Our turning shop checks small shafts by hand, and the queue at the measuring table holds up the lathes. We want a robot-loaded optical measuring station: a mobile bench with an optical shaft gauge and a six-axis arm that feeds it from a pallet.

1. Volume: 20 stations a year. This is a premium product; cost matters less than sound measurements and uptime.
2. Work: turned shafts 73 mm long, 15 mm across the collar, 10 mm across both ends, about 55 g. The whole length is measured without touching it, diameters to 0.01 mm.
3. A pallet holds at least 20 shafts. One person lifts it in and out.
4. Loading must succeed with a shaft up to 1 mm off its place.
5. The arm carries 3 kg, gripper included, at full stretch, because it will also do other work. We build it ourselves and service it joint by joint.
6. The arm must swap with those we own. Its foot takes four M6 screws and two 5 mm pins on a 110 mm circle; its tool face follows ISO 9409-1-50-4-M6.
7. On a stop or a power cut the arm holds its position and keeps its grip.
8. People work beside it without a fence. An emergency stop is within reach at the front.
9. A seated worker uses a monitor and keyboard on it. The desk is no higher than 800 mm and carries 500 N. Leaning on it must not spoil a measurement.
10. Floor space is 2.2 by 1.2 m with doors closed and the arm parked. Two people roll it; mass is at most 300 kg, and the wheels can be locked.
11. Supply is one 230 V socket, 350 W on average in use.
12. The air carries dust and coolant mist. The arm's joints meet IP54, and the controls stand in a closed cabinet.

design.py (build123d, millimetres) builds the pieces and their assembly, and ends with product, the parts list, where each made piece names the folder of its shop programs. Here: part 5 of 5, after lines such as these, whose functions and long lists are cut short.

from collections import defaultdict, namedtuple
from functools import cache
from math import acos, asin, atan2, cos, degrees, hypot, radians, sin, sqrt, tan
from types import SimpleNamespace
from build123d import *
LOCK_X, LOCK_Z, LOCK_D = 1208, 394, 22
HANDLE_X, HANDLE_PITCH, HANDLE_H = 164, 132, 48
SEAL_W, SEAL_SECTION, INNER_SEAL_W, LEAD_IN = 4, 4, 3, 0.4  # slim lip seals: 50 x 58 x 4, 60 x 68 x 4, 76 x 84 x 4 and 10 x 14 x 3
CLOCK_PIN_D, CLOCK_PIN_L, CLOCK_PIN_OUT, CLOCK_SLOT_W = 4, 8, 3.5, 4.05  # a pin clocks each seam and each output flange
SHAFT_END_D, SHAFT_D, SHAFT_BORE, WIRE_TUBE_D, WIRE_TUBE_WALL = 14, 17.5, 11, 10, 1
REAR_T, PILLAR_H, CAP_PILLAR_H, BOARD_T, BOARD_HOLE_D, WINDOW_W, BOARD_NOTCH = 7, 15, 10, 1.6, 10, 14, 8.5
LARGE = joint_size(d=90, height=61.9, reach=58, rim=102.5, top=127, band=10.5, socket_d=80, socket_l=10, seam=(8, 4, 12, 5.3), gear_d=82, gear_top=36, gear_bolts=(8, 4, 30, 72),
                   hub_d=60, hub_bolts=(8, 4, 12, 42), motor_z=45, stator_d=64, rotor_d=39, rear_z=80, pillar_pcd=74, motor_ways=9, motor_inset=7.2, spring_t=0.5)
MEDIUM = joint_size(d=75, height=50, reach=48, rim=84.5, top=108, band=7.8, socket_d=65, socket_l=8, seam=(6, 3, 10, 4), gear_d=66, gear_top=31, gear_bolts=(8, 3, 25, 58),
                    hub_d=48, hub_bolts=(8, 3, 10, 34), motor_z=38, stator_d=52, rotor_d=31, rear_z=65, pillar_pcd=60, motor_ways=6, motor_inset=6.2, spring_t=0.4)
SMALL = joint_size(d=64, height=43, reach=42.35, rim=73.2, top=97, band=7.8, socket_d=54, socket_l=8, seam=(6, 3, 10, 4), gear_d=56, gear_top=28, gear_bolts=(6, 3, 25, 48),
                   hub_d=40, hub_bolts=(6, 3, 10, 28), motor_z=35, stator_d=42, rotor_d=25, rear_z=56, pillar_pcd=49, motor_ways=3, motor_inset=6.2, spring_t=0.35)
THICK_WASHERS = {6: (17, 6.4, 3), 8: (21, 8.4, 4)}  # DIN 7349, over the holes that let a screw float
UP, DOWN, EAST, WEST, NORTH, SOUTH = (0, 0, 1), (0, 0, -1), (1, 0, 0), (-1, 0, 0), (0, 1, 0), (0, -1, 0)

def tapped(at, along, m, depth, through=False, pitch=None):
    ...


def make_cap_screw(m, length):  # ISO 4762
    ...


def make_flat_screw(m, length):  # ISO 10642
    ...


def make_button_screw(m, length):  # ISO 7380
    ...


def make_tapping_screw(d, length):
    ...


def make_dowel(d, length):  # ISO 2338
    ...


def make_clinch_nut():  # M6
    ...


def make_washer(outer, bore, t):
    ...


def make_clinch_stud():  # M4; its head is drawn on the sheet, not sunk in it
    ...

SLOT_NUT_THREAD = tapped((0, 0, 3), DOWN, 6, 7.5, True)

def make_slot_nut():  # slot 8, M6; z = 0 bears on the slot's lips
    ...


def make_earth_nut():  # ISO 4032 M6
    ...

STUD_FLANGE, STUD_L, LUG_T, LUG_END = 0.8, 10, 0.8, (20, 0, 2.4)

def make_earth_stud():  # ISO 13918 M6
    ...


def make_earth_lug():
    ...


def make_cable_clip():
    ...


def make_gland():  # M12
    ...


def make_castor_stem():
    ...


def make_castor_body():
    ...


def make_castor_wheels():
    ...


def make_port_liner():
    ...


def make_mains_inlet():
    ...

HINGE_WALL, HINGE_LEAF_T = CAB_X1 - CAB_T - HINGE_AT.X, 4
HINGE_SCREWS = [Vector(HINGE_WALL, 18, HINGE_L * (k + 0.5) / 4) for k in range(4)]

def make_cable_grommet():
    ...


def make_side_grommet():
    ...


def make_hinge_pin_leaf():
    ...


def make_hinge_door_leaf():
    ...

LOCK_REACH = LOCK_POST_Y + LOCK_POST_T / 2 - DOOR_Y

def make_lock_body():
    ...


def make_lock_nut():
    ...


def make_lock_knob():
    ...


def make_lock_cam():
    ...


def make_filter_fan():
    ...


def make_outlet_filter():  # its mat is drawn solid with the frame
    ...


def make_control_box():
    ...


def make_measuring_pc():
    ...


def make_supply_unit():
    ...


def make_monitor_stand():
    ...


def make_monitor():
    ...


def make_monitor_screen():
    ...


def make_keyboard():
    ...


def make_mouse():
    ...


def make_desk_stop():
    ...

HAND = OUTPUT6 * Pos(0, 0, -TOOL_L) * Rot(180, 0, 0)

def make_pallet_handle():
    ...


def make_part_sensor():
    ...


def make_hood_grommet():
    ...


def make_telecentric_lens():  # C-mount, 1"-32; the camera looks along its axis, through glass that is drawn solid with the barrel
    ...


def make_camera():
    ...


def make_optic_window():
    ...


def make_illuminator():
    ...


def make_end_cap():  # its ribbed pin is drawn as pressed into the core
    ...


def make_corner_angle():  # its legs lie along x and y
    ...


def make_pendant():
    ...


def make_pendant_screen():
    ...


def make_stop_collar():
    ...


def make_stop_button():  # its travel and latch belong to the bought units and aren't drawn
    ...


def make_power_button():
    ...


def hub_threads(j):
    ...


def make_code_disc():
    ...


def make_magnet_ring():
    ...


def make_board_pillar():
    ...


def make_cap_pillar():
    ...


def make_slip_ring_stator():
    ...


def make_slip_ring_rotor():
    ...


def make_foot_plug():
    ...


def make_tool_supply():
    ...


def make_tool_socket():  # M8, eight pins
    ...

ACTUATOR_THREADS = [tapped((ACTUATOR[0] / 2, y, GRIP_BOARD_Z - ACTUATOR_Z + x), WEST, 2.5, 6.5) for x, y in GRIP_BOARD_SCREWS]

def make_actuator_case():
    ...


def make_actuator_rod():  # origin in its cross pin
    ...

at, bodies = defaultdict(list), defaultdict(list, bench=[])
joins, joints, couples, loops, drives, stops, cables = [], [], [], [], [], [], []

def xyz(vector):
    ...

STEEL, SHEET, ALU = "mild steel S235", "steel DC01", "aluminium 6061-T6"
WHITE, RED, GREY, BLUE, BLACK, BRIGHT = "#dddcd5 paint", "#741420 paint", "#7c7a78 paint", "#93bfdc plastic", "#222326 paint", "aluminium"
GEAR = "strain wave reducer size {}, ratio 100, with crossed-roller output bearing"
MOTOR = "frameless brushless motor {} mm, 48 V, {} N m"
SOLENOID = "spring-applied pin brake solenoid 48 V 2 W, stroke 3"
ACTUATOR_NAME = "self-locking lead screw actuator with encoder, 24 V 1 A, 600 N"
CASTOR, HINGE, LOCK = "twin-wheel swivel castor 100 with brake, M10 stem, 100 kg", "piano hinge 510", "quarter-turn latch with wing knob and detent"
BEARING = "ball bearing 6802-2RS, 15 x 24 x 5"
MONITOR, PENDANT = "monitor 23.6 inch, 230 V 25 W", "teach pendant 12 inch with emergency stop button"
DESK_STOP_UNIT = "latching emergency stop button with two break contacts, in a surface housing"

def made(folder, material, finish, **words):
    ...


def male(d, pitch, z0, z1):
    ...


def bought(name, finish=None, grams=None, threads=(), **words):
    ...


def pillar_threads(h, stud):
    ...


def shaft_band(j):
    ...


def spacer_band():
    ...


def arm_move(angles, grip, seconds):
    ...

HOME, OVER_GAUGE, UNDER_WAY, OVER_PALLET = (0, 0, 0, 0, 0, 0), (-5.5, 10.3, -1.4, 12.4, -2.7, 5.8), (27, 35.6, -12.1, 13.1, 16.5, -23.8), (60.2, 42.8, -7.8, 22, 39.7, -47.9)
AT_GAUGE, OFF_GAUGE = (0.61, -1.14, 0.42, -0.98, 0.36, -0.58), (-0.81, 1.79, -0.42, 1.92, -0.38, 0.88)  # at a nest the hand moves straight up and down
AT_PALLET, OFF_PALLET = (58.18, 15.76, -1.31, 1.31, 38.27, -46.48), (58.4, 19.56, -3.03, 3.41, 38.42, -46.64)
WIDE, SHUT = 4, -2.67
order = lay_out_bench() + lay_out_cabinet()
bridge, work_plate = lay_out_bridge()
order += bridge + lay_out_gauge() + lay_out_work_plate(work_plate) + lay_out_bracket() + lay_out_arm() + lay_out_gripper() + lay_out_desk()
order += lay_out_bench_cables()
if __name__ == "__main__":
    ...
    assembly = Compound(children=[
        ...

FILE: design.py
        *[place * make_earth_stud() for place in at["Earth stud"]],  # Earth stud
        *[place * make_earth_lug() for place in at["Earth lug"]],  # Earth lug
        *[place * make_earth_nut() for place in at["Earth nut"]],  # Earth nut
        *[place * make_cable_clip() for place in at["Cable clip"]],  # Cable clip
        *[place * make_washer(*THICK_WASHERS[6]) for place in at["Wide washer"]],  # Wide washer
        *[place * make_washer(12, 4.3, 1) for place in at["Lock washer"]],  # Lock washer
        *[place * make_code_disc() for place in at["Motor encoder disc"]],  # Motor encoder disc
        *[place * make_magnet_ring() for place in at["Output encoder ring"]],  # Output encoder ring
        *[place * make_board_pillar() for place in at["Board pillar"]],  # Board pillar
        *[place * make_cap_pillar() for place in at["Cap pillar"]],  # Cap pillar
        *[place * make_slip_ring_stator() for place in at["Slip ring stator"]],  # Slip ring stator
        *[place * make_slip_ring_rotor() for place in at["Slip ring rotor"]],  # Slip ring rotor
        *[place * make_tool_supply() for place in at["Tool supply"]],  # Tool supply
        *[place * make_tool_socket() for place in at["Tool socket"]],  # Tool socket
        *[place * make_foot_plug() for place in at["Foot connector"]],  # Foot connector
        *[place * make_actuator_case() for place in at["Actuator case"]],  # Actuator case
        *[place * make_actuator_rod() for place in at["Actuator rod"]],  # Actuator rod
        *[place * make_castor_stem() for place in at["Castor stem"]],  # Castor stem
        *[place * make_castor_body() for place in at["Castor body"]],  # Castor body
        *[place * make_castor_wheels() for place in at["Castor wheels"]],  # Castor wheels
        *[place * make_mains_inlet() for place in at["Mains inlet"]],  # Mains inlet
        *[place * make_filter_fan() for place in at["Filter fan"]],  # Filter fan
        *[place * make_outlet_filter() for place in at["Outlet filter"]],  # Outlet filter
        *[place * make_cable_grommet() for place in at["Cable grommet"]],  # Cable grommet
        *[place * make_side_grommet() for place in at["Side grommet"]],  # Side grommet
        *[place * make_port_liner() for place in at["Port liner"]],  # Port liner
        *[place * make_hood_grommet() for place in at["Hood grommet"]],  # Hood grommet
        *[place * make_hinge_pin_leaf() for place in at["Hinge pin leaf"]],  # Hinge pin leaf
        *[place * make_hinge_door_leaf() for place in at["Hinge door leaf"]],  # Hinge door leaf
        *[place * make_lock_body() for place in at["Lock body"]],  # Lock body
        *[place * make_lock_knob() for place in at["Lock knob"]],  # Lock knob
        *[place * make_lock_nut() for place in at["Lock nut"]],  # Lock nut
        *[place * make_lock_cam() for place in at["Lock cam"]],  # Lock cam
        *[place * make_control_box() for place in at["Control box"]],  # Control box
        *[place * make_measuring_pc() for place in at["Measuring PC"]],  # Measuring PC
        *[place * make_supply_unit() for place in at["Supply unit"]],  # Supply unit
        *[place * make_monitor_stand() for place in at["Monitor stand"]],  # Monitor stand
        *[place * make_monitor() for place in at["Monitor"]],  # Monitor
        *[place * make_monitor_screen() for place in at["Monitor screen"]],  # Monitor screen
        *[place * make_keyboard() for place in at["Keyboard"]],  # Keyboard
        *[place * make_mouse() for place in at["Mouse"]],  # Mouse
        *[place * make_pendant() for place in at["Pendant"]],  # Pendant
        *[place * make_pendant_screen() for place in at["Pendant screen"]],  # Pendant screen
        *[place * make_stop_collar() for place in at["Stop button collar"]],  # Stop button collar
        *[place * make_stop_button() for place in at["Stop button"]],  # Stop button
        *[place * make_power_button() for place in at["Power button"]],  # Power button
        *[place * make_desk_stop() for place in at["Desk stop"]],  # Desk stop
        *[place * make_stop_button() for place in at["Desk stop button"]],  # Desk stop button
        *[place * make_pallet_handle() for place in at["Pallet handle"]],  # Pallet handle
        *[place * make_part_sensor() for place in at["Part sensor"]],  # Part sensor
        *[place * make_telecentric_lens() for place in at["Telecentric lens"]],  # Telecentric lens
        *[place * make_camera() for place in at["Camera"]],  # Camera
        *[place * make_optic_window() for place in at["Green filter"]],  # Green filter
        *[place * make_illuminator() for place in at["Illuminator"]],  # Illuminator
        *[place * make_optic_window() for place in at["Illuminator lens"]],  # Illuminator lens
        *[place * make_end_cap() for place in at["End cap"]],  # End cap
        *[place * make_corner_angle() for place in at["Corner angle"]],  # Corner angle
        *[place * make_slot_nut() for place in at["Slot nut"]],  # Slot nut
        *[place * make_gland() for place in at["Cable gland"]],  # Cable gland
        *[place * make_washer(12, 6.4, 1.6) for place in at["Washer"]],  # Washer
        *[place * make_washer(*THICK_WASHERS[8]) for place in at["Foot washer"]],  # Foot washer
        *[place * make_clinch_nut() for place in at["Cabinet nut"]],  # Cabinet nut
        *[place * make_clinch_stud() for place in at["Panel stud"]],  # Panel stud
        *[place * make_dowel(6, 12) for place in at["Pallet pin"]],  # Pallet pin
        *[place * make_dowel(5, 16) for place in at["Foot pin"]],  # Foot pin
        *[place * make_dowel(6, 12) for place in at["Flange pin"]],  # Flange pin
        *[place * make_dowel(6, 12) for place in at["Saddle pin"]],  # Saddle pin
        *[place * make_dowel(CLOCK_PIN_D, CLOCK_PIN_L) for place in at["Clocking pin"]],  # Clocking pin
        *[place * make_dowel(3, 8) for place in at["Shell pin"]],  # Shell pin
        *[place * make_tapping_screw(4.8, 19) for place in at["Desk screw"]],  # Desk screw
        *[place * make_tapping_screw(4.2, 9.5) for place in at["Panel screw"]],  # Panel screw
        *[place * make_tapping_screw(2.9, 13) for place in at["Tip screw"]],  # Tip screw
        *[place * make_button_screw(4, 8) for place in at["Cover screw"]],  # Cover screw
        *[place * make_button_screw(4, 8) for place in at["Lock screw"]],  # Lock screw
        *[place * make_button_screw(4, 6) for place in at["Hinge screw"]],  # Hinge screw
        *[place * make_cap_screw(2.5, 6) for place in at["Solenoid screw, thread lock"]],  # Solenoid screw, thread lock
        *[place * make_button_screw(2.5, 10) for place in at["Board screw, thread lock"]],  # Board screw, thread lock
        *[place * make_cap_screw(6, 12) for place in at["Adapter screw M6x12, thread lock"]],  # Adapter screw M6x12, thread lock
        *[place * make_cap_screw(4, 20) for place in at["Gripper screw M4x20, thread lock"]],  # Gripper screw M4x20, thread lock
        *[place * make_button_screw(3, 8) for place in at["Joint cap screw"]],  # Joint cap screw
        *[place * make_cap_screw(4, 30) for place in at["Gear screw M4x30, thread lock"]],  # Gear screw M4x30, thread lock
        *[place * make_cap_screw(3, 25) for place in at["Gear screw M3x25, thread lock"]],  # Gear screw M3x25, thread lock
        *[place * make_cap_screw(4, 12) for place in at["Flange screw M4x12, thread lock"]],  # Flange screw M4x12, thread lock
        *[place * make_cap_screw(3, 10) for place in at["Flange screw M3x10, thread lock"]],  # Flange screw M3x10, thread lock
        *[place * make_flat_screw(4, 12) for place in at["Seam screw M4x12, thread lock"]],  # Seam screw M4x12, thread lock
        *[place * make_flat_screw(3, 10) for place in at["Seam screw M3x10, thread lock"]],  # Seam screw M3x10, thread lock
        *[place * make_cap_screw(4, 16) for place in at["Cap screw M4x16"]],  # Cap screw M4x16
        *[place * make_cap_screw(6, 16) for place in at["Cap screw M6x16"]],  # Cap screw M6x16
        *[place * make_cap_screw(6, 25) for place in at["Cap screw M6x25"]],  # Cap screw M6x25
        *[place * make_cap_screw(6, 50) for place in at["Cap screw M6x50"]],  # Cap screw M6x50
        *[place * make_cap_screw(8, 45) for place in at["Cap screw M8x45"]],  # Cap screw M8x45
        *[place * make_cap_screw(8, 80) for place in at["Cap screw M8x80"]],  # Cap screw M8x80
        *[place * make_flat_screw(5, 16) for place in at["Flat screw M5x16"]],  # Flat screw M5x16
        *[place * make_flat_screw(6, 25) for place in at["Flat screw M6x25"]],  # Flat screw M6x25
        *[place * make_flat_screw(6, 55) for place in at["Flat screw M6x55"]],  # Flat screw M6x55
        *[place * make_flat_screw(8, 35) for place in at["Flat screw M8x35"]],  # Flat screw M8x35
        *[place * make_flat_screw(8, 45) for place in at["Flat screw M8x45"]],  # Flat screw M8x45
        *[place * make_button_screw(6, 12) for place in at["Button screw M6x12"]],  # Button screw M6x12
        *[place * make_button_screw(6, 16) for place in at["Button screw M6x16"]],  # Button screw M6x16
        *[place * make_button_screw(6, 20) for place in at["Button screw M6x20"]],  # Button screw M6x20
    ])

    product = {
        "name": "Robot-loaded optical shaft measuring station with a six-axis arm",
        "yearly": 20,
        "pieces": {
            "Front left leg": made("front_left_leg", STEEL, WHITE),
            "Rear left leg": made("rear_left_leg", STEEL, WHITE),
            "Right leg": made("right_leg", STEEL, WHITE),
            "Top rail": made("top_rail", STEEL, WHITE),
            "Low rail": made("low_rail", STEEL, WHITE),
            "Mid post": made("mid_post", STEEL, WHITE),
            "Front rail": made("front_rail", STEEL, WHITE),
            "Rear rail": made("rear_rail", STEEL, WHITE),
            "Bearer": made("bearer", STEEL, WHITE),
            "Plate bearer": made("plate_bearer", STEEL, WHITE),
            "Gauge bearer": made("gauge_bearer", STEEL, WHITE),
            "Bearer sleeve": made("bearer_sleeve", STEEL, WHITE),
            "Castor plug": made("castor_plug", STEEL, WHITE),
            "Desk sleeve": made("desk_sleeve", STEEL, "zinc steel"),
            "Desk top": made("desk_top", "MDF", "#cf8a52 paint"),
            "Rear panel": made("rear_panel", SHEET, WHITE),
            "Panel rib": made("panel_rib", SHEET, WHITE),
            "Side panel": made("side_panel", SHEET, WHITE),
            "Lead hook": made("lead_hook", SHEET, WHITE),
            "Cable tray": made("cable_tray", SHEET, WHITE),
            "Cabinet shell": made("cabinet_shell", SHEET, WHITE),
            "Cabinet side": made("cabinet_side", SHEET, WHITE),
            "Cabinet back": made("cabinet_back", SHEET, WHITE),
            "Cabinet roof": made("cabinet_roof", SHEET, WHITE),
            "Roof rib": made("door_rib", SHEET, WHITE),
            "Unit rail": made("unit_rail", SHEET, WHITE),
            "Lock post": made("lock_post", SHEET, WHITE),
            "White hood": made("white_hood", SHEET, WHITE),
            "Duct cover": made("duct_cover", SHEET, RED),
            "Door": made("door", SHEET, RED),
            "Door rib": made("door_rib", SHEET, RED),
            "Red hood": made("red_hood", SHEET, RED),
            "Hood face foot": made("hood_face_foot", SHEET, RED),
            "White hood end": made("hood_end", SHEET, WHITE),
            "White hood face": made("hood_face", SHEET, WHITE),
            "Red hood end": made("hood_end", SHEET, RED),
            "Red hood face": made("hood_face", SHEET, RED),
            "Pendant hanger": made("pendant_hanger", SHEET, GREY),
            "Work plate": made("work_plate", ALU, "#6d6b6c paint"),
            "Front guard": made("front_guard", "foam", "#f2b50c plastic"),
            "Side guard": made("side_guard", "foam", "#f2b50c plastic"),
            "Pallet": made("pallet", "acetal (POM)", "white plastic"),
            "Pallet base": made("pallet_base", ALU, BRIGHT),
            "Stand foot": made("stand_foot", ALU, BRIGHT),
            "Stand post": made("stand_post", ALU, BRIGHT),
            "Stand top": made("stand_top", ALU, BRIGHT),
            "Tall bed foot": made("tall_bed_foot", ALU, BRIGHT),
            "Short bed foot": made("short_bed_foot", ALU, BRIGHT),
            "Bracket sole": made("bracket_sole", ALU, BRIGHT),
            "Bracket table": made("bracket_table", ALU, BRIGHT),
            "Short strut": made("short_strut", ALU, BRIGHT),
            "Tall strut": made("tall_strut", ALU, BRIGHT),
            "Arm foot": made("arm_foot", ALU, BRIGHT),
            "Upper arm tube": made("upper_arm_tube", ALU, BRIGHT),
            "Forearm tube": made("forearm_tube", ALU, BRIGHT),
            "Tool flange": made("tool_flange", ALU, BRIGHT),
            "Gripper adapter": made("gripper_adapter", ALU, BRIGHT),
            "Finger carrier": made("finger_carrier", ALU, BRIGHT),
            "Regrip nest": made("regrip_nest", "brass C360", "brass"),
            "Test shaft": bought("turned shaft 15 x 73, the work to be measured", "stainless steel", 54, prop=True),
            "Optical bed": made("optical_bed", ALU, BLACK),
            "Lens saddle": made("lens_saddle", ALU, BLACK),
            "Lens strap": made("lens_strap", ALU, BLACK),
            "Holder base": made("holder_base", ALU, BLACK),
            "Holder bar": made("holder_bar", ALU, BLACK),
            "Part holder": made("part_holder", "steel C45", "blackened steel"),
            "Bridge post": made("bridge_post", "aluminium 6063-T6", BRIGHT),
            "Left beam": made("left_beam", "aluminium 6063-T6", BRIGHT),
            "Right beam": made("right_beam", "aluminium 6063-T6", BRIGHT),
            "Bridge tie": made("bridge_tie", "aluminium 6063-T6", BRIGHT),
            "Elbow": made("elbow", ALU, GREY),
            "Brake star": made("brake_star", "spring steel", "steel"),
            "Brake spacer": made("brake_spacer", "brass C360", "brass"),
            "Tube guide": made("tube_guide", "PA12", "white plastic"),
            "Gripper shell": made("gripper_shell", ALU, "#c8cbc8 paint"),
            "Drive link": made("drive_link", "alloy steel 42CrMo4", "#5a5756 paint"),
            "Finger link": made("finger_link", ALU, "#5a5756 paint"),
            "Finger tip": made("finger_tip", "PA12", "black plastic"),
            "Pivot pin": made("pivot_pin", "stainless steel 303", "stainless steel"),
            "Knuckle pin": made("knuckle_pin", "stainless steel 303", "stainless steel"),
            "Gripper board": made("gripper_board", "FR4", "green plastic"),
            "Large housing": made("large_housing", ALU, GREY),
            "Large output flange": made("large_output_flange", ALU, BRIGHT),
            "Large wire tube": made("large_wire_tube", "stainless steel 304", "stainless steel"),
            "Large rotor shaft": made("large_rotor_shaft", "alloy steel 42CrMo4", "steel"),
            "Large bearing plate": made("large_bearing_plate", ALU, BRIGHT),
            "Large drive board": made("large_drive_board", "FR4", "green plastic"),
            "Large joint cap": made("large_joint_cap", "PA12", BLUE),
            "Large cap gasket": made("large_cap_gasket", "foam", "black rubber"),
            "Large seam band": made("large_seam_band", "rubber EPDM", "black rubber"),
            "Large gear ring": bought(GEAR.format(20), "steel", 520),
            "Large flexspline": bought(GEAR.format(20), "steel", 260, hub_threads(LARGE)),
            "Large wave generator": bought(GEAR.format(20), "steel", 70),
            "Large stator": bought(MOTOR.format(LARGE.stator_d, 0.8), "copper", 330),
            "Large rotor": bought(MOTOR.format(LARGE.stator_d, 0.8), "steel", 110),
            "Large output seal": bought(f"rotary lip seal {LARGE.neck_d} x {LARGE.seal_d} x {SEAL_W}", "black rubber", 8, material="rubber NBR"),
            "Medium housing": made("medium_housing", ALU, GREY),
            "Medium output flange": made("medium_output_flange", ALU, BRIGHT),
            "Medium wire tube": made("medium_wire_tube", "stainless steel 304", "stainless steel"),
            "Medium rotor shaft": made("medium_rotor_shaft", "alloy steel 42CrMo4", "steel"),
            "Medium bearing plate": made("medium_bearing_plate", ALU, BRIGHT),
            "Medium drive board": made("medium_drive_board", "FR4", "green plastic"),
            "Medium joint cap": made("medium_joint_cap", "PA12", BLUE),
            "Medium cap gasket": made("medium_cap_gasket", "foam", "black rubber"),
            "Medium seam band": made("medium_seam_band", "rubber EPDM", "black rubber"),
            "Medium gear ring": bought(GEAR.format(17), "steel", 290),
            "Medium flexspline": bought(GEAR.format(17), "steel", 150, hub_threads(MEDIUM)),
            "Medium wave generator": bought(GEAR.format(17), "steel", 45),
            "Medium stator": bought(MOTOR.format(MEDIUM.stator_d, 0.4), "copper", 170),
            "Medium rotor": bought(MOTOR.format(MEDIUM.stator_d, 0.4), "steel", 60),
            "Medium output seal": bought(f"rotary lip seal {MEDIUM.neck_d} x {MEDIUM.seal_d} x {SEAL_W}", "black rubber", 6, material="rubber NBR"),
            "Small housing": made("small_housing", ALU, GREY),
            "Small output flange": made("small_output_flange", ALU, BRIGHT),
            "Small wire tube": made("small_wire_tube", "stainless steel 304", "stainless steel"),
            "Small rotor shaft": made("small_rotor_shaft", "alloy steel 42CrMo4", "steel"),
            "Small bearing plate": made("small_bearing_plate", ALU, BRIGHT),
            "Small drive board": made("small_drive_board", "FR4", "green plastic"),
            "Small joint cap": made("small_joint_cap", "PA12", BLUE),
            "Small cap gasket": made("small_cap_gasket", "foam", "black rubber"),
            "Small seam band": made("small_seam_band", "rubber EPDM", "black rubber"),
            "Small gear ring": bought(GEAR.format(14), "steel", 190),
            "Small flexspline": bought(GEAR.format(14), "steel", 85, hub_threads(SMALL)),
            "Small wave generator": bought(GEAR.format(14), "steel", 28),
            "Small stator": bought(MOTOR.format(SMALL.stator_d, 0.16), "copper", 85),
            "Small rotor": bought(MOTOR.format(SMALL.stator_d, 0.16), "steel", 25),
            "Small output seal": bought(f"rotary lip seal {SMALL.neck_d} x {SMALL.seal_d} x {SEAL_W}", "black rubber", 5, material="rubber NBR"),
            "Inner seal": bought(f"rotary lip seal {WIRE_TUBE_D} x {SHAFT_END_D} x {INNER_SEAL_W}", "black rubber", 0.5, material="rubber NBR"),
            "Bearing inner ring": bought(BEARING, "steel", 2.8),
            "Bearing outer ring": bought(BEARING, "steel", 4.4),
            "Wave spring": bought("wave spring 19 x 23.7 for bearing preload, free height 1.5", "steel", 0.5, flexible=True, material="spring steel"),
            "Brake solenoid": bought(SOLENOID, "zinc steel", 7),
            "Brake pin": bought(SOLENOID, "steel", 0.5),
            "Brake spring": bought("disc spring 14.2 x 22 x 0.5, free height 1.2, 300 N: the brake holds 0.9 N m", "blackened steel", 0.9, flexible=True, material="spring steel"),
            "Elbow brake spring": bought("disc spring 14.2 x 22 x 0.4, free height 1.05, 150 N: the brake holds 0.45 N m", "blackened steel", 0.7, flexible=True, material="spring steel"),
            "Wrist brake spring": bought("disc spring 14.2 x 22 x 0.35, free height 1.0, 110 N: the brake holds 0.33 N m", "blackened steel", 0.6, flexible=True, material="spring steel"),
            "Circlip": bought("circlip DIN 471 14 x 1", "blackened steel", 0.7, flexible=True, material="spring steel"),
            "Cap seal": bought("NYLON M3"),
            "Slip ring sleeve": bought("rubber sleeve 5.8 x 8.3, 5.5 long", "black rubber", 0.2, material="rubber NBR"),
            "Pivot bush": bought("polymer plain bush 4 x 5.5 x 4", "dark grey plastic", material="PA6-GF30"),
            "Knuckle bush": bought("polymer plain bush 5 x 6 x 7", "dark grey plastic", material="PA6-GF30"),
            "Board spacer": bought("spacer sleeve 2.7 x 5 x 4", "brass", 0.4),
            "Lead seal": bought("rubber strain relief grommet 7 x 5, grips a 4 mm cable", "black rubber", 0.2, material="rubber"),
            "Blank seal": bought("rubber blanking plug 7 x 5", "black rubber", 0.2, material="rubber"),
            "Earth stud": bought("weld stud M6 x 10", "copper", 2.4, [male(6, 1, STUD_FLANGE, STUD_L)], material=STEEL),
            "Earth lug": bought("toothed ring terminal M6, 2.5 mm2", "zinc steel", 1.8, material="copper"),
            "Earth nut": bought("ISO4032 M6"),
            "Cable clip": bought("self-adhesive cable tie mount 20 x 20 with its tie", "black plastic", 1.3, material="PA6"),
            "Wide washer": bought("thick washer DIN 7349 M6", "zinc steel", 4.6),
            "Lock washer": bought("wide washer ISO 7093 M4", "zinc steel", 0.8),
            "Motor encoder disc": bought("optical encoder code disc with index mark, reflective, slit push-on hub 13", "chrome", 2, material="PPS-GF40"),
            "Output encoder ring": bought("absolute magnetic encoder ring 19, slit push-on hub 9.6", "dark grey plastic", 3, material="PPS-GF40"),
            "Board pillar": bought("hexagon spacer M3 x 15, stud 12", "brass", 3, pillar_threads(PILLAR_H, 12)),
            "Cap pillar": bought("hexagon spacer M3 x 10, stud 6", "brass", 1.6, pillar_threads(CAP_PILLAR_H, 6)),
            "Slip ring stator": bought("capsule slip ring 12.5, 8 ways, 2 A", "black plastic", 5),
            "Slip ring rotor": bought("capsule slip ring 12.5, 8 ways, 2 A", "black plastic", 3),
            "Tool supply": bought("DC-DC converter module, 48 V in, 24 V 1.25 A out, short-circuit proof", "black plastic", 17),
            "Tool socket": bought("M8 panel socket, 8 pins, 24 V 1.5 A, with its cable plug", "steel", 6, [male(8, 1, 0, -8)]),
            "Foot connector": bought("latching in-line plug and socket, 6 pins, 5 A a pin, on a self-adhesive mount", "black plastic", 6),
            "Actuator case": bought(ACTUATOR_NAME, "black plastic", 130, ACTUATOR_THREADS),
            "Actuator rod": bought(ACTUATOR_NAME, "steel", 20),
            "Castor stem": bought(CASTOR, "zinc steel", 70, [male(10, 1.5, 0, 15)]),
            "Castor body": bought(CASTOR, "#3f4043 plastic", 260),
            "Castor wheels": bought(CASTOR, "#4c4e52 plastic", 300),
            "Mains inlet": bought("mains inlet 230 V 10 A with two-pole switch and fuse", "black plastic", 160),
            "Filter fan": bought("filter fan 148 mm, 24 V 5 W, snap-in", "#d8d6d0 plastic", 550),
            "Outlet filter": bought("outlet filter 148 mm, snap-in", "#d8d6d0 plastic", 250),
            "Cable grommet": bought("split rubber grommet for a 70 mm hole, with strain relief for ten cables", "black rubber", 65, material="rubber"),
            "Side grommet": bought("split rubber grommet for a 25 mm hole, grips a 10 mm cable", "black rubber", 5, material="rubber"),
            "Port liner": bought("push-in rubber grommet for a 35 mm hole", "black rubber", 4, material="rubber"),
            "Hood grommet": bought("split rubber grommet for a 16 mm hole, grips a 4 mm cable", "black rubber", 2, material="rubber"),
            "Hinge pin leaf": bought(HINGE, "steel", 480, [tapped(p, WEST, 4, HINGE_LEAF_T) for p in HINGE_SCREWS], material=STEEL),
            "Hinge door leaf": bought(HINGE, "steel", 120, material=STEEL),
            "Lock body": bought(LOCK, "black plastic", 30, [male(LOCK_D, 1.5, -1, -18)]),
            "Lock knob": bought(LOCK, "black plastic", 25, [tapped((0, 0, -LOCK_REACH - 2.8), UP, 4, 9)]),
            "Lock nut": bought("lock nut M22 x 1.5", "zinc steel", 10, [tapped((0, 0, 0), UP, LOCK_D, 5, True, 1.5)]),
            "Lock cam": bought("cam 45 for a quarter-turn latch", "zinc steel", 20),
            "Control box": bought("robot control box 230 V in, 48 V 12 A out, with two-channel safety board", "#b9bcbe paint", 15000),
            "Measuring PC": bought("measuring PC 230 V 120 W", "black paint", 4500),
            "Supply unit": bought("distribution unit with breaker, earth bar, 24 V 5 A supply and robot I/O module", "grey plastic", 2800),
            "Monitor stand": bought(MONITOR, "#1c1d20 plastic", 1500),
            "Monitor": bought(MONITOR, "#1c1d20 plastic", 2900),
            "Monitor screen": bought(MONITOR, "#8d9096 plastic", 300),
            "Keyboard": bought("wireless keyboard", "#222326 plastic", 650),
            "Mouse": bought("wireless mouse", "#222326 plastic", 95),
            "Pendant": bought(PENDANT, "#a7b3b7 plastic", 1300),
            "Pendant screen": bought(PENDANT, "#e8ecf2 plastic", 150),
            "Stop button collar": bought(PENDANT, "yellow plastic", 15),
            "Stop button": bought(PENDANT, "#c8281e plastic", 25),
            "Power button": bought(PENDANT, "#6cc08a plastic", 3),
            "Desk stop": bought(DESK_STOP_UNIT, "yellow plastic", 180),
            "Desk stop button": bought(DESK_STOP_UNIT, "#c8281e plastic", 25),
            "Pallet handle": bought("bridge handle 132, M6", "black plastic", 70, [tapped((0, side * HANDLE_PITCH / 2, 0), UP, 6, 12) for side in (-1, 1)]),
            "Part sensor": bought("optical part sensor 24 V", "black plastic", 90),
            "Telecentric lens": bought("telecentric lens 0.125x, field 65 x 55, C-mount", "black paint", 2600, [male(25.4, 0.79, 360, 364)]),
            "Camera": bought("5 megapixel monochrome CMOS camera, C-mount, 12 V 3 W over its data cable", "black paint", 150, [tapped((0, 0, 0), UP, 25.4, 6, pitch=0.79)]),
            "Green filter": bought("band-pass filter window 525 nm, 102 mm", "clear", 60, material="glass"),
            "Illuminator": bought("telecentric LED backlight, green, with built-in current driver, 24 V 0.1 A", "#23282a paint", 1900),
            "Illuminator lens": bought("collimating lens 102 mm", "#5fb56b plastic", 60, material="glass"),
            "End cap": bought("end cap for 40 x 40 profile", "black plastic", 6, material="PA6"),
            "Corner angle": bought("angle bracket 40 x 40 x 36 for slotted profile", "aluminium", 42, material=ALU),
            "Slot nut": bought("slot nut 8, M6", "zinc steel", 13, [SLOT_NUT_THREAD]),
            "Cable gland": bought("GLAND M12"),
            "Washer": bought("ISO7089 M6"),
            "Foot washer": bought("thick washer DIN 7349 M8", "zinc steel", 9),
            "Cabinet nut": bought("CLINCH M6"),
            "Panel stud": bought("self-clinching stud M4 x 10", WHITE, 1.1, material=STEEL),
            "Pallet pin": bought("ISO2338 6x12"),
            "Foot pin": bought("ISO2338 5x16"),
            "Flange pin": bought("ISO2338 6x12"),
            "Saddle pin": bought("ISO2338 6x12"),
            "Clocking pin": bought("ISO2338 4x8"),
            "Shell pin": bought("ISO2338 3x8"),
            "Desk screw": bought("TAPPING 4.8x19"),
            "Panel screw": bought("TAPPING 4.2x9.5"),
            "Tip screw": bought("TAPPING 2.9x13"),
            "Cover screw": bought("ISO7380 M4x8"),
            "Lock screw": bought("ISO7380 M4x8"),
            "Hinge screw": bought("ISO7380 M4x6"),
            "Solenoid screw, thread lock": bought("ISO4762 M2.5x6"),
            "Board screw, thread lock": bought("ISO7380 M2.5x10"),
            "Adapter screw M6x12, thread lock": bought("ISO4762 M6x12"),
            "Gripper screw M4x20, thread lock": bought("ISO4762 M4x20"),
            "Joint cap screw": bought("ISO7380 M3x8"),
            "Gear screw M4x30, thread lock": bought("ISO4762 M4x30"),
            "Gear screw M3x25, thread lock": bought("ISO4762 M3x25"),
            "Flange screw M4x12, thread lock": bought("ISO4762 M4x12"),
            "Flange screw M3x10, thread lock": bought("ISO4762 M3x10"),
            "Seam screw M4x12, thread lock": bought("ISO10642 M4x12"),
            "Seam screw M3x10, thread lock": bought("ISO10642 M3x10"),
            "Cap screw M4x16": bought("ISO4762 M4x16"),
            "Cap screw M6x16": bought("ISO4762 M6x16"),
            "Cap screw M6x25": bought("ISO4762 M6x25"),
            "Cap screw M6x50": bought("ISO4762 M6x50"),
            "Cap screw M8x45": bought("ISO4762 M8x45"),
            "Cap screw M8x80": bought("ISO4762 M8x80"),
            "Flat screw M5x16": bought("ISO10642 M5x16"),
            "Flat screw M6x25": bought("ISO10642 M6x25"),
            "Flat screw M6x55": bought("ISO10642 M6x55"),
            "Flat screw M8x35": bought("ISO10642 M8x35"),
            "Flat screw M8x45": bought("ISO10642 M8x45"),
            "Button screw M6x12": bought("ISO7380 M6x12"),
            "Button screw M6x16": bought("ISO7380 M6x16"),
            "Button screw M6x20": bought("ISO7380 M6x20"),
        },
        "bodies": dict(bodies), "joins": joins, "joints": joints, "couples": couples, "loops": loops, "stops": stops, "drives": drives,
        "tolerances": {"Large rotor shaft": shaft_band(LARGE), "Medium rotor shaft": shaft_band(MEDIUM), "Small rotor shaft": shaft_band(SMALL), "Brake spacer": spacer_band()},
        "tools": [{"on": "Tool flange-1", "at": xyz(HAND.position), "payload_kg": 3}],
        # 230 V 10 A: mains inlet with its fuse -> supply unit -> control box, measuring PC, monitor. From the unit's earth bar a green lead goes to a stud on the cabinet, its roof, the door and the frame.
        # 48 V: control box, which limits the arm to 6 A -> arm cable -> connector in the foot -> from drive board to drive board, with the RS-485 pair. The stop buttons on pendant and desk, in series, cut this rail in the control box.
        # A plug's contact bears 3 A and a way of the slip ring 2 A: every link has two contacts a pole, the slip ring three ways a pole, and the motors three, two and one contacts a phase for their peaks of 6.6, 3.3 and 2.8 A. The plugs on the cores' ends aren't drawn
        # On each drive board: the bridge feeds the motor (red, yellow and white leads), and two switches in series feed the brake solenoid (blue and black leads). Both are off while a processor is in reset.
        # Each phase has a shunt, which an amplifier of its own reads at its pads: 0.1 V an ampere in the large joints and 0.2 in the others, about half the logic supply.
        # Two read heads face the encoders. The ring tells which of the motor's 100 turns a joint is in, and the disc's index mark then gives its place to 0.001 degree.
        # A second processor reads both encoders and the currents, and reports to the control box's other safety channel; it cuts the gate drivers' supply and the brake's coil by itself.
        # 24 V 1.25 A: last drive board -> slip ring -> converter in the tool flange -> tool socket -> gripper board, whose bridge drives the actuator and whose controller counts its encoder.
        # 24 V 5 A: supply unit -> filter fan, part sensor and backlight. The camera is fed by the PC over its data cable.
        # Signals: measuring PC <-> I/O module in the supply unit <-> control box (ready, part loaded, busy, pass, fail).
        "cables": cables,
        "order": order,
        "show": [arm_move(*move) for move in ((HOME, WIDE, 0.4), (AT_GAUGE, WIDE, 0.4), (AT_GAUGE, SHUT, 0.6), (OFF_GAUGE, SHUT, 0.2), (OVER_GAUGE, SHUT, 0.3), (UNDER_WAY, SHUT, 0.6), (OVER_PALLET, SHUT, 0.6),
                                              (OFF_PALLET, SHUT, 0.4), (AT_PALLET, SHUT, 0.2), (AT_PALLET, 0, 0.3), (OVER_PALLET, 0, 0.5), (UNDER_WAY, 0, 0.6), (OVER_GAUGE, 0, 0.6), (HOME, 0, 0.5))],
        "carries": [{"on": ["Desk top-1"], "newtons": 500}],
        "spec": {"grams": 220000, "volts": 230, "watts": 350, "size": [1900, 1000, 1420], "mates": [["Arm foot-1", "PCD 110"], ["Tool flange-1", "PCD 50"]]},  # the mass is a rough estimate; the pieces add up to about 240 kg
    }
